Harbour divers, fish farms, dam owners and survey crews need to look at hulls, nets and walls without sending a diver down. They want a small tethered swimming inspection robot (an ROV) that one person can carry, launch by hand and fly from a console. It must hold its place in front of a wall in a cross current, move sideways along it, and show what lies ahead, above and below. If power or the link fails it must come up by itself.

Specialist dealers sell, demonstrate and repair it, so a battery must be swapped on a wet deck without tools, and a damaged thruster changed on site with hand tools. About 100 are built a year. It is a premium product: reliability counts for more than the last saving, but tooling must suit small numbers. It works in fresh and salt water.

The console and tether exist. The tether has two cores, plugs into an M10 x 1 bulkhead socket, and takes its pull on a shackle of 4 mm bar.

| Need | Target or limit |
|---|---|
| Length x width x height | 550 x 400 x 260 mm at most |
| Mass in air | 13 kg at most |
| Depth; sealing | 120 m; IP68 |
| Temperature | -10 to 50 °C |
| Dive time | 2 h at a mean 45 W |
| Battery, for air travel | 100 Wh at most |
| Thrust ahead / sideways | 40 / 25 N at least |
| Camera view | straight down to straight up |
| Light | 2,500 lm at least |
| Trim, fresh and salt water | 0 to 2 N light, within 5° of level |
| Added tool, weight in water | 150 g |
| Lift by hand | 230 N |
| Tether pull | 250 N |

**Design reasoning**

**What 120 m and a wet deck ask for**

At 120 m the water presses with 1.2 MPa. Every dry room is sized for that, and I avoid moving seals. The other loads are 230 N up on the handle, a snatch at twice the weight, and 250 N astern on the tether. The battery is handled wet and often, so it gets its own pressure housing. Inside the main hull, each swap would open the largest seal.

**Six thrusters, four of them toed in 30°**

Two level thrusters and one lifting thruster would be cheaper, but can't push sideways. I use four level ones in a diamond and two vertical ones 230 mm apart.

Each propeller is 79 mm across with 46 mm pitch. At 3,300 rpm its pitch speed is 2.5 m/s. If water leaves the 81 mm duct, round a 42 mm hub, at 2.04 m/s, thrust is 1025 x 0.00377 x 2.04² = 16 N.

Going ahead, the bow pair runs in reverse. I assume 70% thrust there, so the four give 85% of 64 N. At 30° that is 47 N ahead and 27 N sideways. At 45° it is 38 N ahead, and at 20° only 19 N sideways. Both miss the brief.

**Turning a propeller without a shaft seal**

A lip seal wears in silt, and a flooded motor puts its Hall sensors in the sea. So the motor stays dry and drives through ring magnets on either side of an acetal cup. The cup's wall is 1.3 mm, with 0.5 mm running clearance on each side. Hoop stress is 1.2 x 28.6 / 2.6 = 13 MPa. A metal cup would heat up in the turning field.

The propeller needs about 0.11 N m and the motor is rated at 0.12, or 0.25 at peak, in a water-cooled seat. That margin is thin, so torque and motor temperature at full thrust must be measured before release. I estimate that the coupling slips at 0.7 N m, so the motor can't pull it out, yet a sudden jam can. The propeller turns on two plastic bushes spanning 24 mm on a fixed 4 mm pin.

**A flat hull between the pods**

A round tube is the natural pressure vessel. Round the 122 x 96 mm main board and its plugs it would be about 105 mm high. A milled 6061 hull is 64 mm high with its lid. The tube's extra 41 mm would have to come out of the foam above it or be added to the vehicle's height.

The flat hull also follows the thrusters: its slanted walls lie parallel to the pods, 48.5 mm from their axes, so each thruster needs only a short leg. The price is a flat lid, which two 18 mm pillars must carry. At about 10 kN each, their section round the M8 hole is at 10,000 / 204 = 49 MPa.

**Battery underneath, foam on top**

The 6S3P lithium iron phosphate pack holds 19.2 V x 4.8 Ah = 92 Wh. Another parallel string would pass 100 Wh. Its aluminium tube is 73 mm across with a 2 mm wall between the ends: 22 MPa in hoop, and even an endless tube of that section would buckle only near 3.5 MPa. The battery slides in from astern on to a wet-mate plug, and a ring pin holds it. Its output stays off until a pilot contact closes.

Low battery and high foam keep the vehicle upright. The foam is a 200 kg/m³ grade rated for 190 m. Salt water lifts 11.4 litres by 285 g more than fresh, and eight steel weights of 36 g under the trim caps make that up. Another 24 in the side rails weigh 223 g in water and come off for a tool.

**A camera that turns inside a drum**

A tilting pod outside would need a moving seal. A clear acrylic drum, 126 mm across between two aluminium cheeks, lets the camera turn dry through 110° each way.

The moving parts weigh about 0.15 kg. At 30 mm off the axis they need 0.044 N m, and the servo gives 0.6 through 40:48 teeth. The 220° of travel takes 264° of the servo's 270°. Teeth are cut thin, so the camera can rock about 1.2°. A pin stops it 2.5° outside its travel.

Each cheek sags about 0.3 mm at depth. The axle has 1 mm of end float, so the window takes the thrust.

**Making a hundred a year**

Hull, cheeks, dock and mounts are milled or turned, and the skid and braces are laser-cut and bent. None of these needs a mould. The ducts do: 600 inlets and 600 outlets a year justify moulds in PA6-GF30, and the halves meet at a seam with draft away from it. The twisted propellers, 300 of each hand, are sintered from PA12. The float is moulded foam under a vacuum-formed ASA skin.

HDPE guides and rails let the battery slide and take knocks. A 30 K change moves the guide bolts' 152 mm spacing by 0.6 mm, so steel sleeves stand in slots with 0.5 mm each way, and the screws clamp only metal.

**Bought parts and leads**

Motors, speed controllers, camera, servo, modem, LED modules, sensors and wet connectors are bought. Each thruster's lead plugs into a socket in the hollow leg, potted in resin so that a flooded pod doesn't flood the hull. The loom has slack enough to be unplugged outside. The camera's lead loops round its carrier, and the lamp leads are tied to the braces.

**Building and repairing it**

Thrusters, camera head and battery are built as units. The hull gets its fittings, dock, guides, skid and rails, then the head and thrusters, then the boards. The lid closes, and braces and lamps go on. Then the float's two posts seal their holes in the lid, and a vacuum test follows before the float covers them.

A thruster comes off with four M4 screws; a level one needs the brace outside it taken off first, and with it the lamp that covers the brace's bow screws. A bow duct's outlet is too close to the camera head to come off in place, so a bow propeller is changed with its thruster off the hull.

**Check against the brief**

- Size: met, 481 x 352 x 229 mm over the lamp leads.
- Mass: met, 11.6 kg.
- Depth and IP68: to be tested. The tube has margin by the sums above. The window is at 1.2 x 126 / 10 = 15 MPa in hoop; its buckling, and the load on its edges as the cheeks sag, must be worked out. The flat lid and the cheeks, which I put near 140 MPa, need a pressure test.
- Temperature: to be tested. Charging below freezing can plate lithium and short a cell, so the pack's protection board blocks charging below 0 °C by the pack's thermistor.
- Dive time: missed with a cold or aged pack; a new, warm one gives 92 / 45 = 2.04 h. Lamps, camera and modem take 26 W, which leaves 19 W for thrust and the electronics. The air limit leaves no cure in one pack: even 100 Wh, aged to 80%, gives 80 / 45 = 1.8 h. I ask the buyer: may 2 h hold for a new, warm pack, and a long dive include a swap on deck?
- Battery: met, 92 Wh.
- Thrust: to be tested, above all in reverse. Holding in a cross current isn't shown: the buyer must name its speed, and side drag be measured.
- View: met, 110° each way. Looking straight up, the float's two bow lobes cut off what lies more than about 35° to either side.
- Light: three 1,000 lm modules; to be tested behind their windows.
- Trim: to be tested in a tank. I expect 1.0 N light, 0.4 N at 120 m, and 2° bow down in fresh water.
- Coming up by itself: not shown. A lost link cuts the thrusters, but the 0.4 N left at depth must be set against the tether's weight and drag.
- Tool: met. 223 g can come off; foam 4% too dense would use 37 g of it.
- Lift: met. As a straight strip held firmly at both screws, a 12 x 3 mm handle would see 230 x 105 / 8 / 18 = 168 MPa, but 335 on feet that turn freely, against a yield of about 205. So the strip is 4 mm thick: that makes 230 x 105 / 8 / 32 = 94 MPa, 174 across the 5.5 mm screw holes, or 189 on feet that turn freely, and the arch helps.
- Tether pull: met. The strap spans 22 mm, and if the 3.5 x 4 mm web above its slot takes everything, it sees about 145 MPa against a yield of about 240. The slot is 5 mm wide for the 4 mm shackle, and the socket's hole is M10 x 1.
- Battery swap without tools: met, the ring pin and the battery are drawn by hand.
- Thruster change on site: hand tools suffice; to be tried on deck. It opens the hull, so a vacuum test must follow.

One more weak spot: the leak probe watches only one of the wells in the hull's floor. Elsewhere a leak shows only as a rise in air pressure or humidity. The other wells need probes before release.

**Still open**

A cold or aged pack misses the 2 h. The model that follows has no cure for that, and waits for the buyer's answer. It also lacks the other wells' leak probes, and neither holding in a cross current nor coming up by itself is shown yet.

design.py (build123d, millimetres) builds the pieces and their assembly, and ends with product, the parts list, where each made piece names the folder of its shop programs. Its other words: bodies: what moves as one, the first standing still; joins: how the copies of a body hold; joints: a tree, each at 0 in the pose drawn; after: joints that move first; couples: gears, screws, belts and cables; cables: drawn only; order: each copy with the way it comes from, and how far; show: about six seconds of the product at work; comes_out: pulls right out; yearly: how many are made in a year; spec: the ratings, loads, sizes and flows of such a product; drives: what moves each axis; balances: it walks, flies, swims or balances. Part 1 of 4:

FILE: design.py
"""Six-thruster inspection ROV. x runs aft, y to starboard, z up from the underside of the skid."""
import math
from functools import cache

from build123d import *


# ---- Layout
AXIS_Z = 82  # level thrusters, braces and camera
MID_X = 6  # middle of the four level thrusters
TOE = 30  # their angle to the long axis
OUTLET_X, OUTLET_Y = 182, 84  # their outlets, from that middle
LIFT_Y, LIFT_Z = 115, 161.5  # outlets of the vertical thrusters
STAND_OFF = 48.5  # from a thruster's axis to the hull
HEAD_X = -144  # tilt axis
BATTERY_Z = 40

# ---- Threads and seals
PITCH = {2: 0.4, 2.5: 0.45, 3: 0.5, 4: 0.7, 5: 0.8, 6: 1, 8: 1.25}
CLEAR = {2: 2.4, 2.5: 2.9, 3: 3.4, 4: 4.5, 5: 5.5, 8: 9}
FINE = 1  # pitch of the hull's ports
COARSE = 1.5  # pitch of the trim caps and battery connectors
SINK = 2.24  # ISO 10642 head, in diameters
PILOT = 1.8  # for tapping screws 2.2 in nylon
CORD, GLAND, GLAND_W = 1.5, 1.15, 2.1  # small O-rings, and the depth and width of their glands
BIG_CORD, BIG_GLAND, BIG_GLAND_W = 2, 1.5, 2.8
PORT_RING, FERRULE_RING = 10, 7.5  # bores of the O-rings round the float's posts, and on the head's ferrules
CUP_RING, BATTERY_RING, WINDOW_RING = 32.5, 65, 112.5  # bores of the O-rings on spigots
LID_RING = 255  # stretched 2% on to its groove's inner wall, against which the water presses it

# ---- Thruster: z along its axis from the duct's outlet, +x away from the hull
POD_D, COLLAR_D, BOSS_D, NOSE_R = 39, 45, 14, 18
POD_MOUTH, COLLAR_Z, POD_END, BOSS_H = -38, -45.5, -128, 2
SEAT_D, SEAT_Z = 35, -46
MOTOR_BORE, POD_FLOOR = 32.2, -113.5  # heat paste fills the gap round the motor
POD_FLAT, LEG_Z, LEG_L, LEG_W = 18.2, -80.5, 26, 14
LEG_HOLLOW, LEG_FLOOR, LEAD_HOLE, LEAD_HOLE_Z = (20, 8), 21, 7, -87
DAM_D, DAM_GRIP, DAM_Z, DAM_T, DAM_WAY, DAM_WIRE_R = 7, 0.4, 16, 3, 5, 1.4  # the floor of the leg's potting
RESIN_LEVEL, POUR_W, POUR_H = 6, 4, 3
FLANGE_Z, FLANGE_L, FLANGE_W, FLANGE_T, FLANGE_SCREWS = -75, 37, 37, 5, (27, 28)
SPLAY, FLANGE_SEAT = 10, 4.3  # the flange's screws lean so that a straight key passes the pod
MOUNT_WAY, MOUNT_PILOT, MOUNT_BORE = 16, 3, 11  # the hull's hole passes the mated connector
STRUTS = 5
CUP_SCREW_R = 19.8
MOTOR_D, MOTOR_L, SHAFT_D, SHAFT_END, SHAFT_FLAT, MOTOR_SCREWS, MOTOR_BOSS = 32, 38, 4, -34, 1.5, 24, 8
ROTOR_D, ROTOR_L, ROTOR_Z = 20, 28, -5.5
PLATE_T, HEAD_POCKET = 3, (5.8, 3.3)  # the heads of the motor's screws key it in the cup
MAGNET_Z, MAGNET_L = -25, 10
DRIVER_ID, DRIVER_OD, FOLLOWER_ID, FOLLOWER_OD, BACKING_D = 19, 25, 29.6, 35, 38
RESIN_GAP, RESIN_KEY, RESIN_KEYS = 0.4, 2, 6
HUB_D, HUB_BORE, HUB_Z, SET_SCREW_Z = 17.5, 15, -42.5, -38.5
CUP_ID, CUP_OD, CUP_FLOOR, CUP_END, CUP_FLANGE, CUP_GROOVE_Z = 26, 28.6, -14, -8, 2, -40.5
THIMBLE_ID, THIMBLE_OD, THIMBLE_FLOOR, THIMBLE_END = 10.8, 13.8, -24, -33  # the cup turns in, so that a bush lies inside the magnets
PIN_D, PIN_L, PIN_Z = 4, 35, -31
WASHER_T, END_PLAY, BUSH_PLAY, BUSH_OD, BUSH_FLANGE, BUSH_L, BUSH_T, BUSH_SPAN = 0.5, 0.3, 0.08, 5.5, 9.5, 6, 0.75, 24
QUILL_D, QUILL_Z = 8.4, -7.2
BUSH_Z = THIMBLE_FLOOR + WASHER_T + END_PLAY
QUILL_ENDS = BUSH_Z + BUSH_T, BUSH_Z + BUSH_SPAN - BUSH_T
THRUST_Z = BUSH_Z + BUSH_SPAN + END_PLAY + WASHER_T
PROP_D, PROP_HUB, PROP_Z, BLADE_Z, PROP_PITCH, BLADES = 79, 42, -26.5, -19.5, 46, 3  # 16 N for 0.11 N m at 3300 rpm
BLADE = [(17, 15, 2.6), (26, 20, 2.1), (33, 21, 1.6), (40, 13, 1.2)]  # radius, chord, thickness
INLET_D, OUTLET_D, DUCT_BORE, DUCT_L, SEAM_Z = 95, 88, 81, 42, -24
REGISTER_D, REGISTER_H, DUCT_SCREW_R, DUCT_SCREW_Z = 91.6, 1.2, 43.3, -38
DUCT_DRAFT, DUCT_BOSS, PAD_WALL, STATOR_SWEEP = 0.35, 5.4, 5, 11
RING_Z, RING_T, CUP_SCREW_Z = POD_MOUTH + CUP_FLANGE, 4.5, -34
NECK_D, NECK_Z, STRUT_W = 34, PROP_Z - 1, 4.2  # the inlet's spokes are deepest at their roots, on a neck round the cup
CONE_D, CONE_Z, CONE_TIP = 44, -10, 7
PAD_W, PAD_R, PAD_ANGLE, PAD_X, PAD_Z, PAD_HOLES = 30, 3, 15, 51.3, -27.8, (-11, -5.3, 5.3, 11)
ESC_L, ESC_W, ESC_T, ESC_Z, CRADLE_L = 20, 20, 5, -85, 29
NOSE_D, NOSE_L, JOURNAL_D, JOURNAL_L = 15, 7, 6, 5

# ---- Hull
HULL_BOTTOM, HULL_TOP, LID_T, WALL = 60, 119, 5, 10
LID_BOSS_D, LID_BOSS_H = 40, 9.5  # over the pillars, which carry 10 kN each at 120 m
RELIEF, RELIEF_D, RELIEF_TOP = 5, 25, 108  # the walls are undercut below their rim
HULL_BOW, HULL_STERN, RECESS_X, RECESS_Y = -106, 205, -79, 32.5
WING_Y, WING_X, WAIST_X = 89, 47, 27
WAIST_Y = LIFT_Y - STAND_OFF
ROOM_BOW, ROOM_STERN, LOBE_X, LOBE_Y, ROOM_R = RECESS_X + WALL, 170, -93, 43, 8.5
DECK_Z = 82
SHELF_Z, SHELF_Y, STEP_Z, STEP_Y, WELL_Z, WELL_Y, BOW_WELL_Y = 76, 21.5, 70.5, 29, 65, 34, 24  # steps round the battery's channel
BOW_RIB, WAIST_RIB, BOARD_RIB, STERN_RIB, RIB_END = (-38, -21), (18, 28), (74.5, 84.5), 116, 48.5
CHANNEL_R, CHANNEL_X, CHANNEL_END_R = 37.5, -40, 10
POST_X, PILLAR_D = (-11, 94), 18
SEAL_LAND, LID_EDGE = 1.5, 3
WAY_Y, WAY_D = 39.5, 6  # cable way to the camera head
FERRULE_D, FERRULE_L, FERRULE_SEAT, FERRULE_GROOVE = 10, 12, 6.2, 3.3
LAMP_PORT_X, SENSOR_PORT_X, PORT_Y = -66, 70, 72.5
TETHER_Z = 110
ANODE_AT, ANODE_D, ANODE_H, ANODE_NECK = (47.5, -80.5), 22, 10, 4
DOCK_X, DOCK_L, DOCK_W, DOCK_Z, DOCK_SCREW_Y = -56.5, 32, 49, 22, 18.5
DOCK_BORE, DOCK_WAY, DOCK_FLOOR, DOCK_RING, DOCK_PILOT = 20, 22, 32, 24, 2  # the way passes the lead's XT60 plug
DOCK_FLANGE, DOCK_FLANGE_SCREW_Y, DOCK_SPIGOT, DOCK_GROOVE, DOCK_SPIGOT_RING = (38, 24, 3), 15, 5, 2.6, 17.5
COAX_BARREL, COAX_TIP, COAX_SHROUD = (11, 7.5), (6, 14.5), (18, 7)  # diameter and length in the battery's connector
BOARD_X, BOARD_L, BOARD_W, BOARD_T, BOARD_EDGE, STANDOFF = 23, 122, 96, 1.6, 4.5, 6
BOARD_NOTCH = (12, 14)  # the vertical thrusters' leads come up here
SOCKETS = {  # on the main board
    "battery": (-48, 0), "camera": (43, -17), "modem": (54, -16), "servo": (-54, 22), "depth": (21, -42), "leak": (10, -42),
    "lamp": [(-44, side * 42) for side in (-1, 1)], "thruster": [(x, side * y) for x, y in ((-42, 30), (39, 37), (-2, 31)) for side in (-1, 1)]}
XT60, CHARGE_PAIR, THRUSTER_PAIR, THRUSTER_HEADER = (15.5, 8.2, 16, 24.5), (9.7, 5.6, 9.9, 17.5), (7.9, 6.9, 17, 25), (9.6, 7.4, 9.9, 17.5)  # length, width, height of the socket and with its plug
INLET_PAIR, INLET_PINS, SMALL_HEADER, PAIR_POTTED = (15.5, 8.2, 18.2, 30), 1.85, (4.5, 6, 8), 9
MODEM_X, MODEM_HOLES = 140, (38, 46)
STRAP_T, STRAP_H, STRAP_Z, STRAP_TAB, STRAP_ANGLE, STRAP_END, STRAP_R = 4, 21, 91, 17, 15, 237, 4
STRAP_SCREW, STRAP_SCREW_PITCH, STRAP_SLOT, STRAP_CORNER = 11, 11.5, (14, 5), 4

# ---- Camera head: x aft from the tilt axis, y up, z to port
DRUM_D, BAND_ID, BAND_W, CHEEK_T, CHEEK_R, SPIGOT_L, SPIGOT_ID = 126, 116, 47, 8.5, 7, 6, 107
ARM_D, ARM_T, FOOT_L, FOOT_H, FOOT_W = 91, 13, 8, 26, 38
ARM_END = HULL_BOW - HEAD_X
ARM_Z = BAND_W / 2 + CHEEK_T
ARM_SCREW_R, ARM_RING, ARM_POCKET, ARM_PROP, ARM_SKIN, FOOT_SCREW_Y, FOOT_SCREW_Z = 38, 62, 57, (10, 24), 3.5, 12, 20.5
FOOT_SLEEVE, SLEEVE_GRIP = 6, 0.08
CHEEK_BOSS, CHEEK_SKIN, CHEEK_SLOT, CHEEK_SLOT_Y = 9, 4, (16, 6), 25
AXLE_D, AXLE_COLLAR, AXLE_SEAT, BEARING_OD, BEARING_W, BEARING_Z, BEARING_LIP = 8, 10, 3, 16, 5, 16, 13.6
AXLE_FIT, AXLE_FLOAT = 0.008, 1  # m5; each cheek sags 0.3 at 120 m, and the axle is short to starboard, so that the window takes the thrust
AXLE_BARREL = 13.4  # heat crosses a film of conducting grease from the spacer to the axle, and runs out to the wet cheeks
MODULE, GEAR_TEETH, PINION_TEETH, GEAR_W, GEAR_Z, BACKLASH, GEAR_SCREW_R = 0.8, 48, 40, 3, -22.5, 0.16, 11
SERVO_X = MODULE * (GEAR_TEETH + PINION_TEETH) / 2 + 0.1
SERVO_W, SERVO_L, SERVO_AXIS, SERVO_TOP, SERVO_BOTTOM, EAR_Z, EAR_Y, SPLINE_D, SPLINE_END = 13, 30, 6.5, -12, 15, -6.5, (10.5, -27.5), 5.8, -18.5
BRACKET_T, BRACKET_W, BRACKET_SEAT, BRACKET_SCREW_Y = 8, 10, 3, (0, -17)
PINION_W, PINION_HUB, PINION_SET_Z = 2, 13, 6  # narrower than the gear, so that the carrier swings over it 1 clear
TILT, STOP_R, STOP_FACE = 110, 17, 8  # the carrier meets its stop pin 2.5 degrees outside the travel
CAMERA_W, CAMERA_HOLES, CAMERA_BACK, CAMERA_FRONT, LENS_END = 38, 34, 15, 25.6, 48
CARRIER_HUB, CARRIER_FLAT, CARRIER_W, CARRIER_STEP, CARRIER_END = 27, 11.5, 39, 19, 22.8
FLOOD_X, FLOOD_Y, FLOOD_W, FLOOD_T, FLOOD_SHELF, FLOOD_PLATE = 35, 31.5, 27, 2, 21.3, 38.6
LED_W, LED_T = 12, 1.6

# ---- Float
FLOAT_Z, CROWN_Z, CROWN_X, CROWN_LONG, CROWN_CROSS, FLOAT_EDGE = 128, 201, 24, 1350, 1000, 6
SHELL_T, SHELL_SEAT, CORE_Z = 1, 1.1, HULL_TOP + LID_BOSS_H  # the sheet stays thickest under the handle
CORE_PAD, PAD_INSET, PAD_CLEAR = 4, 4, 2.5
FLOAT_DRAFT = 1.5
FLOAT_STERN = (190, 0, 52)  # the plan runs round these circles: x, y, radius (negative where it is hollow)
FLOAT_SIDE = [(73, 108, 21), (0, LIFT_Y, -50), (-71, 105, 20)]
LOBE_LOW, LOBE_HIGH = [(-155, 55, 22), (-103, 28, -5)], [(-133, 66, 22), (-44, 41, -5)]
CAP_AT = [(x, side * y, z) for x, y, z in ((-73, 85.5, 197.5), (90, 51, 196)) for side in (-1, 1)]
CAP_D, CAP_H, CAP_THREAD, FLUTES = 35, 7, 24, 16
CAP_BOSS, CAP_BOSS_H, CAP_BOSS_EDGE, CAP_BOSS_BLEND = 39, 4.5, 3.5, 4
POT_D, POT_NECK, POT_BODY, POT_BORE, POT_L, POT_FLOOR, CAP_GAP = 30, 18, 25, 21, 58, 3, 1.6
CAP_PLUG, CAP_HOLLOW, STEM_D, STEM_L, STEM_SEAT, STEM_IN, WEIGHT_D, WEIGHT_L, WEIGHT_THREAD = 9, 17, 4, 50, -5, 6, 20, 15, 8
POST_D, POST_FOOT, POST_FOOT_H, POST_STUD, POST_HOLE, POST_FLATS, POST_SPIGOT = 14, 18, 3, 21, 8.3, 12, 9
HANDLE_Z, HANDLE_W, HANDLE_T, HANDLE_ARCH, HANDLE_ANGLE, HANDLE_R, HANDLE_FLAT, HANDLE_END = 201, 12, 4, 50, 51, 4, 3.5, 59

# ---- Battery: z along x of the vehicle
BATTERY_D, BATTERY_BORE, BATTERY_BOW, TUBE_X, BATTERY_STERN, DOME_R = 73, 67, -30, (-20, 165), 243, 25
TUBE_LAND, LAND_L, TUBE_SEAL, SEAL_AT, CAP_SPIGOT, CAP_BORE = 68.4, 8, 67.5, 11.5, 15, 61  # the O-ring passes clear under the screws' holes
TUBE_RELIEF, RELIEF_AT = 69, 28  # the wall is bored to 2 between its ends
LOCK_AT, LOCK_ANGLES, LOCK_HOLE = 4, (90, 215, 325), (3.1, 1.6)  # uneven, so that each cap goes in one way only
KEY_R, KEY_D, KEY_L, KEY_IN, KEY_PLAY, VALVE_R = 16, 6, 35, 7, 0.4, 22
CELL_D, CELL_L, CELL_PITCH = 18.4, 65.2, 18.6  # sleeved 18650
PACK_X, PACK_L, PACK_SEAT, BMS_T, DOME_BORE, DOME_FLOOR, PAD_T = 9.5, 197.2, 211.5, 5, 53, 233.5, 4
CONNECTOR_D = 16  # M16 x 1.5 of the wet-mate socket and the charge port
PORT_STUD, PLUG_STUD, SOCKET_DEPTH = 9.5, 9.5, 13
CHARGE_D, CHARGE_END, CHARGE_NECK, CHARGE_FLATS, PLUG_D, PLUG_THREAD, PLUG_END = 26, 266, 21, 19, 21, 16, 273.6
DOME_SEAM_D, DOME_SEAM_DEPTH, DOME_SEAM_ARC = 1, 0.25, 60  # a ball cutter's line up and down the dome
LUG_X, LUG_Y, LUG_Z, LUG_H, LATCH = (191, 217), (34, 49), 45.2, 7, (196, -43)

# ---- Skid, guides and rails
SKID_Y, SKID_T, SKID_R, SKID_FLAT, SKID_ENDS, SKID_SIDE, SKID_TOP, LEDGE_X, LEDGE_Y = 52, 2, 2, (-64, 183), (-97, 241), 38, 45, 184, 37.5
RAMP_ANGLE, RAMP_L, RAMP_Y, RAMP_GAP, RAMP_RELIEF = (46, 35), (38, 35), 47.5, 68, 4  # the floor turns up at the bow, and at the stern on each side of the battery
NOSE_SCREW = (31, 43.5)  # up the bow's ramp, and across it
KEEL_X, KEEL_SCREW_Z = 49, 32
GUIDE_L, GUIDE_POST, GUIDE_FILLET, GUIDE_Z, GUIDE_TOP, GUIDE_Y, GUIDE_R, GUIDE_SCREW = 250, 18, 6, 17, 42, 27, 36.8, (76, 43)
KEEL_SLEEVE, KEEL_WASHER, RAIL_SLEEVE, RAIL_WASHER = (5.3, 8, 30), (5.3, 10, 1), (4.3, 6, 9), (4.3, 9, 0.8)  # bore, outside, length: the screws clamp only metal
SLEEVE_PLAY, GROWTH = 0.1, 1  # the sleeves stand in slots, along which the HDPE grows and shrinks
INSERTS = {3: (5, 0.5, 6), 4: (6.5, 0.75, 8)}  # self-tapping inserts: outer thread, its pitch, length
KEEL_BOLT_Z = HULL_BOTTOM - KEEL_SLEEVE[2] - KEEL_WASHER[2]
RAIL_X, RAIL_L, RAIL_T, RAIL_Z, RAIL_H, RAIL_SCREW_X, RAIL_FOOT_X = 66.5, 132.6, 14.5, 24, 18.5, 52, 60.5
RAIL_BEVEL = 2  # lets the stern duct's outlet be tipped out past the rail
BALLAST_L, BALLAST_Z, BALLAST_PITCH, BALLASTS, KNOB_D, KNOB_L, HANGER_Z = 12, 20, 14.3, 6, 8.5, 5, 37.5
BALLAST_T, BALLAST_H, BALLAST_R, BALLAST_PLAY = 6, 20.5, 1.5, 0.25
HANGER_D, HANGER_L, HANGER_IN, HANGER_WAY, HANGER_SLOT, HANGER_GROOVE = 3, 117, 3.5, 3.2, 4.2, (2, 3.2)  # the pin on which a rail's weights hang
KEEL_GAP, STRIP_INNER, STRIP_END, BLOCK_END, BELLY_Y, BELLY_X = 0.5, 12, 179, -33, 63, -83.5  # foam in the skid and under the hull

# ---- Braces and lamps
BRACE_Y, BRACE_T, BRACE_H, BRACE_R, BRACE_PLATE, BRACE_TIP, BRACE_TAIL, TAIL_ANGLE = 163.5, 3, 6, 12, 33, 5, 18, 45
CLAMP_SCREW_X, CLAMP_H, CLAMP_X, PINCH_Z = (59, 66.5), 13, (53, 71), -138
LAMP_U, LAMP_D, LAMP_BASE, LAMP_H, LAMP_FACE_D, LAMP_FACE_T, LAMP_LEAD_Z = -5, 41, 2, 17.5, 33, 2.5, 8
LAMP_SCREWS = {d: [(x, side * y) for side in (-1, 1)] for d, x, y in ((2, -5.5, 12), (3, -10.3, 7.6))}
FACE_SCREWS = [(5.5, -3.8), (5.5, 3.8)]
SINK_X, SINK_L, SINK_W, LEAD_BORE = 5.5, 7, 13, 5  # heat sink behind the LED
SLEEVE_D, SLEEVE_L, LEAD_D, TIE_X = 7, 20, 7, (-72, -41)
SLEEVE_IN, SLEEVE_LIP, JACKET_D, JACKET_X = 8, 2, 4, -4  # inside the braid is a polyurethane cable, whose jacket ends in the lamp's resin

# ---- Wires
BEND = 3.1  # in diameters
MAIN_WIRE, MOTOR_WIRE, LAMP_WIRE = 3.3, 1.7, 1  # over 4, 0.75 and 0.2 mm2 of copper in PTFE

SIDES = (-1, 1)  # port, starboard
UP, DOWN = (Align.CENTER, Align.CENTER, Align.MIN), (Align.CENTER, Align.CENTER, Align.MAX)
FLIP = Rot(180, 0, 0)


def sin(angle):
    return math.sin(math.radians(angle))


def cos(angle):
    return math.cos(math.radians(angle))


def tan(angle):
    return math.tan(math.radians(angle))


def facing(origin, z_dir, x_dir=None):
    return Plane(origin=origin, z_dir=z_dir, x_dir=x_dir).location


def ring_of(radius, count, start=0):
    return [(radius * cos(start + 360 * k / count), radius * sin(start + 360 * k / count)) for k in range(count)]


def both_sides(half):
    return [*half, *[(x, -y, *rest) for x, y, *rest in reversed(half)]]


def flank_y(x, inset=0):
    """Half the hull's width on its slanted faces, or on a line so far inside them."""
    return OUTLET_Y - (STAND_OFF + inset + (abs(x - MID_X) - OUTLET_X) * sin(TOE)) / cos(TOE)


def flank_run(y, inset=0):
    """How far from the middle the slanted faces have this half width."""
    return OUTLET_X + ((OUTLET_Y - y) * cos(TOE) - STAND_OFF - inset) / sin(TOE)


# ---- Places. Thrusters count bow port, bow starboard, stern port, stern starboard, vertical port, vertical starboard.
CORNERS = [(end, side) for end in (-1, 1) for side in SIDES]
LEVEL = [facing((MID_X + end * OUTLET_X, side * OUTLET_Y, AXIS_Z), (end * cos(TOE), -side * sin(TOE), 0), (end * sin(TOE), side * cos(TOE), 0)) for end, side in CORNERS]
THRUSTERS = LEVEL + [facing((0, side * LIFT_Y, LIFT_Z), (0, 0, 1), (0, side, 0)) for side in SIDES]
RIGHT_HANDED, LEFT_HANDED = (0, 3, 4), (1, 2, 5)
MOUNT = facing((-STAND_OFF, 0, LEG_Z), (1, 0, 0), (0, 0, 1))  # in a thruster: on the hull's face, z out along the leg
LEG_H = STAND_OFF - POD_FLAT
MOUNT_HOLES = [Pos(FLANGE_Z - LEG_Z + a * FLANGE_SCREWS[0] / 2, b * FLANGE_SCREWS[1] / 2, 0) * Rot(-b * SPLAY, 0, 0) for b in SIDES for a in SIDES]
CUP_HOLES = ring_of(CUP_SCREW_R, STRUTS, 180 / STRUTS)
DUCT_HOLES = ring_of(DUCT_SCREW_R, STRUTS)
DUCT_SCREWS = [DUCT_HOLES[1:] for _ in LEVEL] + [DUCT_HOLES for _ in SIDES]  # the hole that a brace covers stays empty
DAM_HOLES = ring_of(DAM_WIRE_R, 3, 60)
MOTOR_HOLES = ring_of(MOTOR_SCREWS / 2, 2, 90)
PAD = facing((PAD_X, 0, PAD_Z), (cos(PAD_ANGLE), 0, -sin(PAD_ANGLE)), (sin(PAD_ANGLE), 0, cos(PAD_ANGLE)))
LAMPS = [t * PAD * Pos(LAMP_U, 0, BRACE_T) for t in LEVEL[:2]]
LAMP_LEAD = facing((-LAMP_D / 2, 0, LAMP_LEAD_Z), (-1, 0, 0))
LAMP_LED = facing((SINK_X + SINK_L / 2, 0, LAMP_LEAD_Z + 0.5), (1, 0, 0), (0, 0, 1))
HEAD = facing((HEAD_X, 0, AXIS_Z), (0, -1, 0), (1, 0, 0))
HEAD_SIDES = [HEAD, HEAD * FLIP]
ARM_HOLES = ring_of(ARM_SCREW_R, 4, 45)
FOOT_HOLES = [facing((ARM_END - FOOT_L, side * FOOT_SCREW_Y, FOOT_SCREW_Z), (-1, 0, 0)) for side in SIDES]
GEAR_HOLES = ring_of(GEAR_SCREW_R, 3)
CAMERA_SCREWS = [(a * CAMERA_HOLES / 2, b * CAMERA_HOLES / 2) for a in SIDES for b in SIDES]
FORWARD = facing((0, 0, 0), (-1, 0, 0), (0, 0, 1))  # in the head: z along the line of sight
BATTERY = facing((0, 0, BATTERY_Z), (1, 0, 0), (0, 1, 0))
KEELS = [Pos(KEEL_X, 0, 0) * Rot(0, 0, turn) for turn in (180, 0)]
LID_HOLES = [(RECESS_X + LID_EDGE, 0), *both_sides([
    (HULL_BOW + 8, 42), (HULL_BOW + 14, flank_y(HULL_BOW + 14, LID_EDGE)), (-56, WING_Y - LID_EDGE), (0, WAIST_Y - LID_EDGE),
    (60, WING_Y - LID_EDGE), (125, flank_y(125, LID_EDGE)), (186, flank_y(186, LID_EDGE))])]
BOARD_HOLES = [(a * (BOARD_L / 2 - BOARD_EDGE), b * (BOARD_W / 2 - BOARD_EDGE)) for a in (-1, 0, 1) for b in SIDES]
MODEM_SCREWS = [(a * MODEM_HOLES[0] / 2, b * MODEM_HOLES[1] / 2) for a in SIDES for b in SIDES]
STANDOFF_HOLES = [(BOARD_X + x, y) for x, y in BOARD_HOLES] + [(MODEM_X + x, y) for x, y in MODEM_SCREWS]
HULL_PORTS = [(x, side * PORT_Y) for x in (LAMP_PORT_X, SENSOR_PORT_X) for side in SIDES]
DOCK_HOLES = [(DOCK_X, side * DOCK_SCREW_Y) for side in SIDES]
GUIDE_HOLES = [(KEEL_X + end * GUIDE_SCREW[0], side * GUIDE_SCREW[1]) for end, side in CORNERS]
MOUNTS = [t * MOUNT for t in THRUSTERS]
FLANGE_HOLES = [at * hole for at in MOUNTS for hole in MOUNT_HOLES]
HEAD_HOLES = [facing((HULL_BOW, side * (ARM_Z + FOOT_SCREW_Z), AXIS_Z + up * FOOT_SCREW_Y), (-1, 0, 0)) for side in SIDES for up in SIDES]
HEAD_WAYS = [facing((HULL_BOW, side * WAY_Y, AXIS_Z), (-1, 0, 0)) for side in SIDES]
STRAP_X = HULL_STERN - STRAP_SCREW * cos(TOE)
STRAP_HOLES = [facing((STRAP_X, side * flank_y(STRAP_X), STRAP_Z + up * STRAP_SCREW_PITCH / 2), (sin(TOE), side * cos(TOE), 0)) for side in SIDES for up in SIDES]
TETHER = facing((HULL_STERN, 0, TETHER_Z), (1, 0, 0), (0, 1, 0))
ANODE = Pos(*ANODE_AT, HULL_BOTTOM) * FLIP
DOCK_FACE = facing((DOCK_X + DOCK_L / 2, 0, BATTERY_Z), (1, 0, 0), (0, 1, 0))
DOCK_FLANGE_HOLES = [Pos(side * DOCK_FLANGE_SCREW_Y, 0, 0) for side in SIDES]
TUBE_ENDS = list(zip(TUBE_X, (1, -1)))  # and the way into the tube
LOCK_HOLES = [[Rot(0, 0, angle) * facing((TUBE_LAND / 2, 0, x + way * LOCK_AT), (1, 0, 0)) for angle in LOCK_ANGLES] for x, way in TUBE_ENDS]
KEY, VALVE = (Pos(0, y, BATTERY_BOW) * FLIP for y in (-KEY_R, VALVE_R))
KEEL_SCREWS = [end * RAIL_X + side * RAIL_SCREW_X for end, side in CORNERS]
INSERT_HOLES = [facing((x, SKID_Y - SKID_T, KEEL_SCREW_Z), (0, 1, 0)) for x in KEEL_SCREWS]
RAILS = [at * Pos(end * RAIL_X, 0, 0) for at in KEELS for end in SIDES]
KEEL_Y = SKID_Y - SKID_T - SKID_R
BOW_RAMP = facing((SKID_FLAT[0], 0, 0), (-sin(RAMP_ANGLE[0]), 0, -cos(RAMP_ANGLE[0])), (-cos(RAMP_ANGLE[0]), 0, sin(RAMP_ANGLE[0])))
NOSE_HOLES = [BOW_RAMP * Pos(NOSE_SCREW[0], side * NOSE_SCREW[1], -SKID_T) for side in SIDES]


# ---- Sketches and holes that many pieces share
def outline(points, plane=Plane.XY):
    """A closed outline through (x, y), or (x, y, radius) at a rounded corner."""
    with BuildSketch(plane) as sketch:
        Polygon(*[p[:2] for p in points], align=None)
        for x, y, radius in (p for p in points if len(p) == 3):
            fillet(sketch.vertices().sort_by_distance((x, y, 0))[0], radius)
    return sketch.sketch


def half_section(*points):
    """The section of a round piece, through (radius, z)."""
    return outline(points, Plane.XZ)


def strip(start, heading, steps, thickness, plane=Plane.XY):
    """The edge view of a bent strip. Steps along its middle are lengths, or (angle, inside radius) to the left."""
    with BuildSketch(plane) as sketch:
        with BuildLine():
            ends = []
            for side in SIDES:
                way = heading
                here = first = Vector(*start) + Vector(-sin(way), cos(way)) * side * thickness / 2
                for step in steps:
                    if isinstance(step, tuple):
                        angle, inside = step
                        radius = inside + (0 if side * angle > 0 else thickness)
                        centre = here + Vector(-sin(way), cos(way)) * math.copysign(radius, angle)
                        middle, there = (centre + (here - centre).rotate(Axis.Z, angle * share) for share in (0.5, 1))
                        ThreePointArc(here, middle, there)
                        way += angle
                    else:
                        there = here + Vector(cos(way), sin(way)) * step
                        Line(here, there)
                    here = there
                ends.append((first, here))
            for a, b in zip(*ends):
                Line(a, b)
        make_face()
    return sketch.sketch


def drill_depth(d, depth, pitch=None):
    """How deep the tap drill's full diameter goes under a thread."""
    return depth + 1.6 * (pitch or PITCH[d])


@cache
def tapped_hole(d, depth, pitch=None):
    """A blind thread from z = 0 down, over its tap drill's hole."""
    core, floor = (d - (pitch or PITCH[d])) / 2, drill_depth(d, depth, pitch)
    with BuildPart() as hole:
        revolve(half_section((0, 0), (d / 2, 0), (d / 2, -depth), (core, -depth), (core, -floor), (0, -floor - core * tan(20))))
    return hole.part


@cache
def drilled_hole(d, depth, point=140):
    with BuildPart() as hole:
        revolve(half_section((0, 0), (d / 2, 0), (d / 2, -depth), (0, -depth - d / 2 / tan(point / 2))))
    return hole.part


@cache
def sunk_hole(d, depth, head=SINK):
    """A clearance hole with a 90 degree countersink at z = 0."""
    with BuildPart() as hole:
        revolve(half_section((0, 0), (head * d / 2, 0), (CLEAR[d] / 2, CLEAR[d] / 2 - head * d / 2), (CLEAR[d] / 2, -depth), (0, -depth)))
    return hole.part


@cache
def face_gland(ring):
    """The groove of a small face seal from z = 0 down; its inner land bears the ring against the water."""
    with BuildPart() as gland:
        revolve(half_section((ring / 2, 0), (ring / 2 + GLAND_W, 0), (ring / 2 + GLAND_W, -GLAND), (ring / 2, -GLAND)))
    return gland.part


def insert_hole(d):
    """Diameter and depth of the hole that a self-tapping insert cuts its thread in."""
    outside, pitch, length = INSERTS[d]
    return round(outside - 0.8 * pitch, 1), length + 2 * pitch


def bore(d, depth):
    """A flat-bottomed hole from z = 0 down, at the places in use."""
    Cylinder(d / 2, depth, align=DOWN, mode=Mode.SUBTRACT)


def side_by_side(corners, aside):
    """The corners of a wire that keeps beside another through its bends; aside: its offset at the start."""
    corners, aside = [Vector(*corner) for corner in corners], Vector(*aside)
    ways = [(b - a).normalized() for a, b in zip(corners, corners[1:])]
    shifted = [corners[0] + aside]
    for corner, before, after in zip(corners[1:], ways, [*ways[1:], ways[-1]]):
        mitre = before + after
        aside -= before * aside.dot(mitre) / before.dot(mitre)
        shifted.append(corner + aside)
    return [tuple(corner) for corner in shifted]


def wire_room(d, corners):
    """What a wire takes up in the resin that is poured round it."""
    with BuildPart() as room:
        with BuildLine() as path:
            FilletPolyline(*corners, radius=BEND * d)
        with BuildSketch(Plane(corners[0], z_dir=Vector(corners[1]) - Vector(corners[0]))):
            Circle(d / 2 + 0.02)
        sweep(path=path.line)
    return room.part


def involute_teeth(teeth, plane):
    """A spur gear's outline, 20 degrees, with a tooth on +x."""
    pitch = MODULE * teeth / 2
    base, tip, root = pitch * cos(20), pitch + MODULE, pitch - 1.25 * MODULE

    def half_angle(radius):
        roll = math.acos(min(base / radius, 1))
        return 90 / teeth + math.degrees(tan(20) - math.radians(20) - math.tan(roll) + roll - BACKLASH / 2 / pitch)

    with BuildSketch(plane) as sketch:
        with BuildLine():
            for k in range(teeth):
                point = lambda radius, side, tooth=k: Vector(radius, 0).rotate(Axis.Z, 360 * tooth / teeth + side * half_angle(radius))
                for side in SIDES:
                    ThreePointArc(point(root, side), point(pitch, side), point(tip, side))
                Line(point(tip, -1), point(tip, 1))
                Line(point(root, 1), point(root, -1, k + 1))
        make_face()
    return sketch.sketch


# ---- Thruster
def make_thruster_pod():
    nose = POD_END + BOSS_H
    shoulder = nose + math.sqrt(NOSE_R**2 - (NOSE_R - (POD_D - BOSS_D) / 2) ** 2)
    with BuildPart() as pod:
        with BuildSketch(Plane.XZ):
            with BuildLine():
                RadiusArc((BOSS_D / 2, nose), (POD_D / 2, shoulder), -NOSE_R)
                Polyline((POD_D / 2, shoulder), (POD_D / 2, COLLAR_Z - (COLLAR_D - POD_D) / 2), (COLLAR_D / 2, COLLAR_Z), (COLLAR_D / 2, POD_MOUTH),
                         (0, POD_MOUTH), (0, POD_END), (BOSS_D / 2, POD_END), (BOSS_D / 2, nose))
            make_face()
        revolve()
        revolve(half_section((0, POD_MOUTH), (SEAT_D / 2 + 0.3, POD_MOUTH), (SEAT_D / 2, POD_MOUTH - 0.8), (SEAT_D / 2, SEAT_Z), (MOTOR_BORE / 2 + 0.3, SEAT_Z),
                             (MOTOR_BORE / 2, SEAT_Z - 0.5), (MOTOR_BORE / 2, POD_FLOOR), (0, POD_FLOOR)), mode=Mode.SUBTRACT)
        with Locations(MOUNT * Pos(0, 0, LEG_H) * FLIP):  # the flat's shoulders place the leg for welding
            Box(LEG_L + 0.2, POD_D, 5, align=UP, mode=Mode.SUBTRACT)
            with Locations((LEAD_HOLE_Z - LEG_Z, 0)):
                bore(LEAD_HOLE, POD_FLAT)
        with Locations(*[(x, y, POD_MOUTH) for x, y in CUP_HOLES]):
            add(tapped_hole(2.5, 6.8), mode=Mode.SUBTRACT)
        with Locations(Pos(0, 0, POD_END) * FLIP):
            add(tapped_hole(5, 8), mode=Mode.SUBTRACT)
    return pod.part


def leg_cup():
    """From the end of the pilot: the connector's bore and seat, the resin's cup, and the dam's ledge. A slot across the seat lets the resin in and the air out."""
    with BuildPart() as cup:
        for d, floor in ((MOUNT_BORE, PAIR_POTTED), (DAM_D, DAM_Z + DAM_T), (DAM_WAY, LEG_FLOOR)):
            with Locations((0, 0, -MOUNT_PILOT)):
                Cylinder(d / 2, MOUNT_PILOT + floor, align=UP)
        with BuildSketch(Plane.XY.offset(PAIR_POTTED)):
            SlotOverall(MOUNT_BORE - 0.2, POUR_W, rotation=90)
        extrude(amount=POUR_H)
    return cup.part


def make_thruster_mount():
    """TIG-welded to the pod all round; its pilot enters the hull's wall, and the O-ring lies round its root in the flange's face."""
    pilot = MOUNT_WAY / 2 - 0.05
    with BuildPart() as mount:
        with BuildSketch():
            with Locations((FLANGE_Z - LEG_Z, 0)):
                RectangleRounded(FLANGE_L, FLANGE_W, 4)
        extrude(amount=FLANGE_T)
        with BuildSketch():
            RectangleRounded(LEG_L, LEG_W, 4)
        extrude(amount=LEG_H)
        revolve(half_section((0, GLAND), (pilot, GLAND), (pilot, 0.6 - MOUNT_PILOT), (pilot - 0.6, -MOUNT_PILOT), (0, -MOUNT_PILOT)))
        with BuildSketch(Plane.XY.offset(LEG_FLOOR)):  # the wires cross here to the pod's hole
            SlotOverall(*LEG_HOLLOW)
        extrude(amount=LEG_H - LEG_FLOOR, mode=Mode.SUBTRACT)
        add(leg_cup(), mode=Mode.SUBTRACT)
        with Locations(FLIP):
            add(face_gland(2 * pilot), mode=Mode.SUBTRACT)
        with Locations(*[at * Pos(0, 0, FLANGE_SEAT) for at in MOUNT_HOLES]):
            Box(FLANGE_L, 10, FLANGE_T, align=UP, mode=Mode.SUBTRACT)
            bore(CLEAR[4], 2 * FLANGE_T)
    return mount.part


def leg_wires():
    """Plus, the signal pair and minus: from the connector through the dam, over to the pod's hole, and in a loop to the controller's far end."""
    jog, end = LEAD_HOLE_Z - LEG_Z + 1, ESC_Z - ESC_L - LEG_Z
    loop = [(jog, LEG_H - 1.7), (jog, STAND_OFF - 9.5), (end - 5.5, STAND_OFF - 9.5), (end - 5.5, STAND_OFF + 1.2), (end, STAND_OFF + 1.2)]
    return [[(*hole, PAIR_POTTED), (*hole, LEG_FLOOR + 2.7), *[(x, y, z) for x, z in loop]] for hole, y in zip(DAM_HOLES, (2, 0, -2))]


def make_leg_dam():
    with BuildPart() as dam:
        Cylinder((DAM_D + DAM_GRIP) / 2, DAM_T, align=UP)
        with Locations(*DAM_HOLES):
            Hole(MOTOR_WIRE / 2)
    return dam.part


def make_leg_potting():
    """Poured on to the dam with the pod below. It bonds to the wires' bared, solder-filled strands, and shuts a flooded pod off from the hull."""
    with BuildPart() as resin:
        add(leg_cup())
        with Locations((0, 0, RESIN_LEVEL)):
            Cylinder(MOUNT_BORE, DAM_Z - RESIN_LEVEL, align=UP, mode=Mode.INTERSECT)
        with Locations(Pos(0, 0, PAIR_POTTED) * FLIP):
            add(make_connector(*THRUSTER_PAIR), mode=Mode.SUBTRACT)
        with Locations(*DAM_HOLES):
            Hole(MOTOR_WIRE / 2)
    return resin.part


def make_motor_plate():
    r = SEAT_D / 2 - 0.03
    with BuildPart() as plate:
        revolve(half_section((MOTOR_BOSS / 2 + 0.05, 0), (r - 0.3, 0), (r, 0.3), (r, PLATE_T), (MOTOR_BOSS / 2 + 0.05, PLATE_T)))
        with Locations(*MOTOR_HOLES):
            Hole(CLEAR[3] / 2)
    return plate.part


def make_magnet_hub():
    seat, collar, end = DRIVER_ID / 2 - 0.03, DRIVER_ID / 2 + 1.5, MAGNET_Z + MAGNET_L
    with BuildPart() as hub:
        revolve(half_section((SHAFT_D / 2, HUB_Z), (HUB_D / 2, HUB_Z), (HUB_D / 2, MAGNET_Z - 1.5), (collar, MAGNET_Z - 1.5), (collar, MAGNET_Z),
                             (seat, MAGNET_Z), (seat, end - 0.5), (seat - 0.5, end), (HUB_BORE / 2, end), (HUB_BORE / 2, SHAFT_END), (SHAFT_D / 2, SHAFT_END)))
        with Locations(facing((HUB_D / 2, 0, SET_SCREW_Z), (1, 0, 0))):
            bore(3, HUB_D / 2)
    return hub.part


def make_barrier_cup():
    spigot, back, groove = SEAT_D / 2 - 0.04, SEAT_Z + PLATE_T, SEAT_D / 2 - GLAND
    with BuildPart() as cup:
        revolve(half_section((CUP_ID / 2, back), (spigot - 0.3, back), (spigot, back + 0.3), (spigot, CUP_GROOVE_Z - GLAND_W / 2), (groove, CUP_GROOVE_Z - GLAND_W / 2),
                             (groove, CUP_GROOVE_Z + GLAND_W / 2), (spigot, CUP_GROOVE_Z + GLAND_W / 2), (spigot, POD_MOUTH), (COLLAR_D / 2, POD_MOUTH), (COLLAR_D / 2, RING_Z),
                             (CUP_OD / 2, RING_Z), (CUP_OD / 2, CUP_FLOOR + 1.5), (7.5, CUP_END), (THIMBLE_ID / 2, CUP_END), (THIMBLE_ID / 2, THIMBLE_FLOOR), (0, THIMBLE_FLOOR),
                             (0, THIMBLE_END), (THIMBLE_OD / 2, THIMBLE_END), (THIMBLE_OD / 2, CUP_FLOOR), (CUP_ID / 2, CUP_FLOOR)))
        with Locations((0, 0, THIMBLE_FLOOR)):
            bore(PIN_D - 0.05, THIMBLE_FLOOR - PIN_Z)
            bore(PIN_D - 0.2, THIMBLE_FLOOR - PIN_Z + 0.5)
        with Locations(*[Pos(x, y, back) * FLIP for x, y in MOTOR_HOLES]):
            bore(*HEAD_POCKET)
        with Locations(*[(x, y, RING_Z) for x, y in CUP_HOLES]):
            bore(2.7, CUP_FLANGE)
    return cup.part


def make_backing_ring():
    with BuildPart() as ring:
        revolve(half_section((FOLLOWER_OD / 2 + 0.03, 0), (BACKING_D / 2, 0), (BACKING_D / 2, MAGNET_L - 0.3), (BACKING_D / 2 - 0.3, MAGNET_L), (FOLLOWER_OD / 2 + 0.03, MAGNET_L)))
        with Locations(facing((0, 0, MAGNET_L / 2), (0, 1, 0))):
            Hole(RESIN_KEY / 2)
    return ring.part


def follower_room():
    """The hollow in the propeller's hub that takes the follower and its resin, which keys into the holes in its floor."""
    seat, end = BACKING_D / 2 + RESIN_GAP, MAGNET_Z + MAGNET_L
    with BuildPart() as room:
        revolve(half_section((FOLLOWER_ID / 2 + 0.2, PROP_Z), (seat + 0.3, PROP_Z), (seat, PROP_Z + 0.5), (seat, end + RESIN_GAP), (seat - 3, end + RESIN_GAP), (seat - 3, end), (FOLLOWER_ID / 2 + 0.2, end)))
        with Locations(*[(x, y, end) for x, y in ring_of(seat - 1.5, RESIN_KEYS)]):
            Cylinder(RESIN_KEY / 2, RESIN_KEY, align=UP)
    return room.part


def make_rotor_potting():
    """Shuts the backing ring off from the sea on all sides. It sets on a mandrel that centres the follower on the bushes."""
    with BuildPart() as resin:
        add(follower_room())
        with Locations((0, 0, MAGNET_Z)):
            add(make_backing_ring(), mode=Mode.SUBTRACT)
            Cylinder(FOLLOWER_OD / 2 + 0.03, MAGNET_L, align=UP, mode=Mode.SUBTRACT)
    return resin.part


def make_propeller_quill():
    """Carries both bushes in one reamed bore."""
    (low, high), r, seat = QUILL_ENDS, BUSH_FLANGE / 2, BUSH_OD / 2
    with BuildPart() as quill:
        revolve(half_section((seat, low), (r, low), (r, QUILL_Z), (QUILL_D / 2, QUILL_Z), (QUILL_D / 2, high - 0.4), (QUILL_D / 2 - 0.4, high), (seat, high)))
    return quill.part


def make_propeller():
    """Right-handed, with the follower's seat in its hub."""
    gap, seat = FOLLOWER_ID / 2 + 0.2, QUILL_D / 2 + 0.2
    with BuildPart() as blade:
        for radius, chord, thickness in BLADE:
            with BuildSketch(Plane.YZ.offset(radius)):
                with Locations((0, BLADE_Z)):
                    SlotOverall(chord, thickness, rotation=math.degrees(math.atan(PROP_PITCH / (2 * math.pi * radius))))
        loft()
        Cylinder(PROP_D / 2, 2 * DUCT_L, mode=Mode.INTERSECT)
    with BuildPart() as propeller:
        revolve(half_section((0, PROP_Z), (PROP_HUB / 2, PROP_Z), (PROP_HUB / 2, CONE_Z - 1.2), (17.5, CONE_Z - 1.2), (8, QUILL_ENDS[1]), (0, QUILL_ENDS[1])))
        with PolarLocations(0, BLADES):
            add(blade.part)
        revolve(half_section((0, PROP_Z), (gap, PROP_Z), (gap, CUP_FLOOR + 1.9), (7.7, QUILL_Z), (seat, QUILL_Z), (seat, CONE_TIP), (0, CONE_TIP)), mode=Mode.SUBTRACT)
        add(follower_room(), mode=Mode.SUBTRACT)
    return propeller.part


def make_left_propeller():
    with BuildPart() as propeller:
        add(make_propeller())
        mirror(about=Plane.XZ, mode=Mode.REPLACE)
    return propeller.part


def strut(inner, outer, width):
    """A spoke along +x between two stations (radius, z where it is widest, z of its thin edge)."""
    with BuildPart() as spoke:
        loft([Plane.YZ.offset(radius) * belt_plan([(0, wide, width / 2), (0, thin, width / 2 - 0.35)], 0, 0) for radius, wide, thin in (inner, outer)])
    return spoke.part


def inlet_strut(*stations):
    """A spoke along +x through stations (radius, z of its leading edge, z of its trailing edge), widest where the mould parts."""
    edge = STRUT_W / 2 - 0.2
    with BuildPart() as spoke:
        loft([outline(both_sides([(lead, edge, 1.2), (CUP_SCREW_Z, STRUT_W / 2), (trail, edge, 1.2)]), Plane.ZY.offset(-radius)) for radius, lead, trail in stations], ruled=True)
    return spoke.part


def duct_coring(hollow, way):
    """A hollow in a duct's wall, less the bosses of its screws; way: from the seam into the duct."""
    with BuildPart() as hollows:
        add(hollow)
        with Locations(*[facing((x, y, SEAM_Z - 2 * way), (0, 0, way)) for x, y in DUCT_HOLES]):
            Cone(DUCT_BOSS / 2, DUCT_BOSS / 2 + DUCT_DRAFT, DUCT_L / 2, align=UP, mode=Mode.SUBTRACT)
    return hollows.part

def make_duct_inlet():
    r, bore_r, back, joint, floor = INLET_D / 2, DUCT_BORE / 2, -DUCT_L, SEAM_Z - REGISTER_H, DUCT_SCREW_Z + 1.5
    with BuildPart() as duct:
        revolve(half_section((r - 3, back, 1.2), (r - DUCT_DRAFT, back, 1.4), (r, SEAM_Z - PAD_R), (r, SEAM_Z), (REGISTER_D / 2, SEAM_Z), (REGISTER_D / 2, joint),
                             (bore_r + DUCT_DRAFT, joint), (bore_r, CUP_SCREW_Z), (bore_r, back + 3.5, 9)))
        with BuildPart(mode=Mode.PRIVATE) as pad:  # a wedge for the brace, square to it
            side = [(PAD_W / 2, SEAM_Z, PAD_R), (PAD_W / 2 - DUCT_DRAFT, back + 1, 1)]
            extrude(outline([*side, *[(-y, *rest) for y, *rest in reversed(side)]], Plane.YZ.offset(bore_r + 2)), 15, (1, 0, 0))
            split(bisect_by=Plane(PAD), keep=Keep.BOTTOM)
            Cylinder(r - 1, 3 * DUCT_L, mode=Mode.SUBTRACT)
        add(pad.part)
        revolve(half_section((CUP_OD / 2 + 0.15, RING_Z), (COLLAR_D / 2, RING_Z), (COLLAR_D / 2, RING_Z + RING_T), (NECK_D / 2 + 0.1, RING_Z + RING_T),
                             (NECK_D / 2, NECK_Z), (CUP_OD / 2 + 0.3, NECK_Z), (CUP_OD / 2 + 0.15, CUP_SCREW_Z)))
        with PolarLocations(0, STRUTS):
            add(inlet_strut((NECK_D / 2 - 1, RING_Z, NECK_Z), (COLLAR_D / 2 + 0.5, RING_Z, NECK_Z), (DUCT_SCREW_R, back + 1.5, CUP_SCREW_Z + 2.5)))
        with Locations(*[(x, y, CUP_SCREW_Z) for x, y in DUCT_HOLES]):
            Cone(3.2, 3.4, CUP_SCREW_Z - back - 0.5, align=DOWN)
        with BuildPart(mode=Mode.PRIVATE) as hollow:
            extrude(outline(both_sides([(SEAM_Z, PAD_W / 2 - 2), (floor, PAD_W / 2 - 2 - DUCT_DRAFT)]), Plane.ZY.offset(-bore_r + 3)), 15, (1, 0, 0))
            split(bisect_by=Plane(PAD).offset(-PAD_WALL), keep=Keep.BOTTOM)
            revolve(half_section((0, SEAM_Z), (REGISTER_D / 2 - 0.4, SEAM_Z), (r - 2.7, floor), (0, floor)))
            revolve(half_section((0, SEAM_Z), (bore_r + 2.2, SEAM_Z), (bore_r + 2.5, floor), (0, floor)), mode=Mode.SUBTRACT)
        add(duct_coring(hollow.part, -1), mode=Mode.SUBTRACT)
        with Locations(*[Pos(x, y, DUCT_SCREW_Z) * FLIP for x, y in DUCT_HOLES]):
            Cone(2.3, 2.4, 5, align=UP, mode=Mode.SUBTRACT)
            Cone(1.5, 1.2, SEAM_Z - DUCT_SCREW_Z, align=DOWN, mode=Mode.SUBTRACT)
        with BuildSketch(Plane.XY.offset(CUP_SCREW_Z)):
            with PolarLocations(CUP_SCREW_R + 2, STRUTS, 180 / STRUTS):
                SlotCenterToCenter(4, 5.2)
        extrude(amount=RING_T, mode=Mode.SUBTRACT)
        with Locations(*[(x, y, CUP_SCREW_Z) for x, y in CUP_HOLES]):
            bore(CLEAR[2.5], RING_T)
        with Locations(*[PAD * Pos(0, y, 0) for y in PAD_HOLES]):
            bore(2, PAD_WALL + 1)
    return duct.part


def stator_z(radius):
    """Where the outlet's spokes are widest."""
    return CONE_Z + (radius - CONE_D / 2) * tan(STATOR_SWEEP)


def make_duct_outlet():
    r, bore_r, joint = OUTLET_D / 2, DUCT_BORE / 2, SEAM_Z - REGISTER_H
    with BuildPart() as duct:
        revolve(half_section((bore_r + DUCT_DRAFT, joint), (REGISTER_D / 2 - 0.2, joint), (REGISTER_D / 2 - 0.2, SEAM_Z + 0.1), (INLET_D / 2, SEAM_Z + 0.1), (INLET_D / 2, SEAM_Z + 1.5, 6),
                             (r + 0.4, SEAM_Z + 13, 30), (r, 0, 1), (r - 2.6, 0, 1), (bore_r, stator_z(bore_r))))
        with BuildSketch(Plane.XZ):  # tail cone
            with BuildLine():
                ThreePointArc((0, CONE_TIP), (14, 1), (CONE_D / 2, CONE_Z))
                Polyline((CONE_D / 2, CONE_Z), (CONE_D / 2 - 2.6, CONE_Z), (15.5, -4.4), (8.5, THRUST_Z), (PIN_D / 2 + 0.12, THRUST_Z),
                         (PIN_D / 2 + 0.12, PIN_Z + PIN_L + 0.4), (0, PIN_Z + PIN_L + 0.4), (0, CONE_TIP))
            make_face()
        revolve()
        with PolarLocations(0, STRUTS):
            add(strut(*[(radius, stator_z(radius), z) for radius, z in ((16, -3.8), (r - 1.6, -2.5))], 3.6))
        revolve(half_section((0, joint), (CONE_D / 2, joint), (CONE_D / 2, CONE_Z), (CONE_D / 2 - 2.6, CONE_Z), (15.5, -4.4), (0, -4.4)), mode=Mode.SUBTRACT)
        with BuildPart(mode=Mode.PRIVATE) as hollow:
            revolve(half_section((bore_r + 2.1, joint), (bore_r + 3.9, joint), (bore_r + 3.4, joint + 7.5), (bore_r + 2.3, joint + 7.5)))
        add(duct_coring(hollow.part, 1), mode=Mode.SUBTRACT)
        with Locations(*[Pos(x, y, joint) * FLIP for x, y in DUCT_HOLES]):
            bore(PILOT, 7.5)
    return duct.part


def make_controller_cradle():
    """Bonded to the motor's back: the two are wired on the bench and slide in as one, while the supply wires are drawn out through the slit."""
    r = MOTOR_D / 2 - 0.3
    with BuildPart() as cradle:
        Cylinder(r, CRADLE_L, align=DOWN)
        chamfer(cradle.edges().sort_by(Axis.Z)[0], 0.5)
        with BuildSketch():
            Circle(r - 1.4)
            with Locations(*[(0, side * r) for side in SIDES]):  # two ribs, slotted for the controller's edges
                Rectangle(ESC_T + 3.5, 2 * r - ESC_W + 4, mode=Mode.SUBTRACT)
            with Locations((-r, 0)):
                Rectangle(r, LEAD_HOLE + 1)
        extrude(amount=-CRADLE_L, mode=Mode.SUBTRACT)
        Box(ESC_T + 0.3, ESC_W + 0.3, SEAT_Z - MOTOR_L - ESC_Z + ESC_L, align=DOWN, mode=Mode.SUBTRACT)
    return cradle.part


def make_nose_stud():
    end = -NOSE_L - JOURNAL_L
    with BuildPart() as stud:
        revolve(half_section((0, end), (JOURNAL_D / 2 - 0.55, end), (JOURNAL_D / 2 - 0.05, end + 0.5), (JOURNAL_D / 2 - 0.05, -NOSE_L), (NOSE_D / 2 - 0.5, -NOSE_L), (NOSE_D / 2, 0.5 - NOSE_L),
                             (NOSE_D / 2, 0), (1.9, 0), (1.9, 1.6), (2.5, 1.6), (2.5, 6.3), (2, 6.8), (0, 6.8)))
        with Locations(*[(side * (NOSE_D / 2 + 1), 0, -NOSE_L / 2) for side in SIDES]):  # 13 across flats
            Box(4, NOSE_D, NOSE_L, mode=Mode.SUBTRACT)
    return stud.part


# ---- Hull
FLANK_SHIFT = WALL * tan(math.degrees(math.atan2(WING_Y - WAIST_Y, WING_X - WAIST_X)) / 2)
ROOM_WING, ROOM_WAIST = (WING_X + FLANK_SHIFT, WING_Y - WALL), (WAIST_X + FLANK_SHIFT, WAIST_Y - WALL)
ROOM_RUN = flank_run(WING_Y - WALL, WALL)
ROOM_LOBE = [(-ROOM_WING[0], ROOM_WING[1], ROOM_R), (MID_X - ROOM_RUN, ROOM_WING[1], ROOM_R), (LOBE_X, flank_y(LOBE_X, WALL), ROOM_R), (LOBE_X, LOBE_Y, ROOM_R), (ROOM_BOW, LOBE_Y, ROOM_R)]


def scallop_y(x):
    """The room's half width on the slopes beside a vertical thruster."""
    return ROOM_WAIST[1] + (abs(x) - ROOM_WAIST[0]) * (WING_Y - WAIST_Y) / (WING_X - WAIST_X)


def hull_plan(z):
    run = flank_run(WING_Y)
    return outline(both_sides([(HULL_STERN, flank_y(HULL_STERN), 2), (MID_X + run, WING_Y, 3), (WING_X, WING_Y, 4), (WAIST_X, WAIST_Y, 10), (-WAIST_X, WAIST_Y, 10), (-WING_X, WING_Y, 4),
                               (MID_X - run, WING_Y, 3), (HULL_BOW, flank_y(HULL_BOW), 3), (HULL_BOW, RECESS_Y, 0.5), (RECESS_X, RECESS_Y, ROOM_R)]), Plane.XY.offset(z))


def room_plan(z, grow=0):
    room = outline(both_sides([(ROOM_STERN, flank_y(ROOM_STERN, WALL), ROOM_R), (MID_X + ROOM_RUN, ROOM_WING[1], ROOM_R), (*ROOM_WING, ROOM_R), (*ROOM_WAIST, ROOM_R),
                               (-ROOM_WAIST[0], ROOM_WAIST[1], ROOM_R), *ROOM_LOBE]), Plane.XY.offset(z))
    return Face(room.wire().offset_2d(grow)) if grow else room


def well_plans(z, inner, bow_inner=0):
    """Wells between the deck's ribs, from so far off the centre line out to the walls."""
    bow = [(BOW_RIB[0], scallop_y(BOW_RIB[0]), ROOM_R), *ROOM_LOBE]
    waist = [(x, y, ROOM_R) for x, y in ((BOW_RIB[1], inner), (WAIST_RIB[0], inner), (WAIST_RIB[0], ROOM_WAIST[1]), (BOW_RIB[1], ROOM_WAIST[1]))]
    stern = [(WAIST_RIB[1], inner, ROOM_R), (BOARD_RIB[0], inner, ROOM_R), (BOARD_RIB[0], RIB_END, 4), (BOARD_RIB[1], RIB_END, 4), (BOARD_RIB[1], inner, ROOM_R), (STERN_RIB, inner, ROOM_R),
             (STERN_RIB, flank_y(STERN_RIB, WALL), ROOM_R), (MID_X + ROOM_RUN, ROOM_WING[1], ROOM_R), (*ROOM_WING, ROOM_R), (WAIST_RIB[1], scallop_y(WAIST_RIB[1]), ROOM_R)]
    paired = [waist, stern, *([[(BOW_RIB[0], bow_inner, ROOM_R), *bow, (ROOM_BOW, bow_inner, ROOM_R)]] if bow_inner else [])]
    wells = [[(x, side * y, r) for x, y, r in well] for well in paired for side in SIDES] + ([] if bow_inner else [both_sides(bow)])
    return [outline(well, Plane.XY.offset(z)) for well in wells]


def relief_runs():
    """Floor and line of centres of each undercut; they pass by the threads of the mounts, head, strap and anode."""
    inset = WALL + RELIEF_D / 2 - RELIEF
    shift = FLANK_SHIFT * inset / WALL
    slope = [(WAIST_X + 3, WAIST_Y - inset), (WAIST_X + shift, WAIST_Y - inset), (WING_X + shift, WING_Y - inset)]
    lobe = [(RECESS_X + 2, LOBE_Y - WALL + inset), (RECESS_X + inset, LOBE_Y - WALL + inset)]
    wing = [(WING_X + shift, WING_Y - inset), (MID_X + WING_X + 13, WING_Y - inset)]
    on_slope = lambda x: (x, slope[1][1] + (abs(x) - slope[1][0]) * (WING_Y - WAIST_Y) / (WING_X - WAIST_X))
    paired = [(DECK_Z + 2, [(-x, y) for x, y in slope]), (DECK_Z + 2, slope + wing[1:]), (DECK_Z + 2, [(x, flank_y(x, inset)) for x in (STERN_RIB, ROOM_STERN - 13)]),
              (WELL_Z + 2, [*lobe, (RECESS_X + inset, BOW_WELL_Y + RELIEF_D / 2)]), (WELL_Z + 2, [on_slope(-wing[0][0]), on_slope(BOW_RIB[0] - 10)]),
              (STEP_Z + 2, [*wing[::-1], on_slope(WAIST_RIB[1] + 13)])]
    return [(SHELF_Z + 2, both_sides(lobe[1:])), *[(z, [(x, side * y) for x, y in line]) for z, line in paired for side in SIDES]]


def ferrule_seat():
    """A reamed bore from z = 0 down, with a lead-in for the O-ring."""
    with BuildPart() as seat:
        add(drilled_hole(FERRULE_D, FERRULE_SEAT))
        Cone(FERRULE_D / 2, FERRULE_D / 2 + 0.6, 0.6, align=DOWN)
    return seat.part
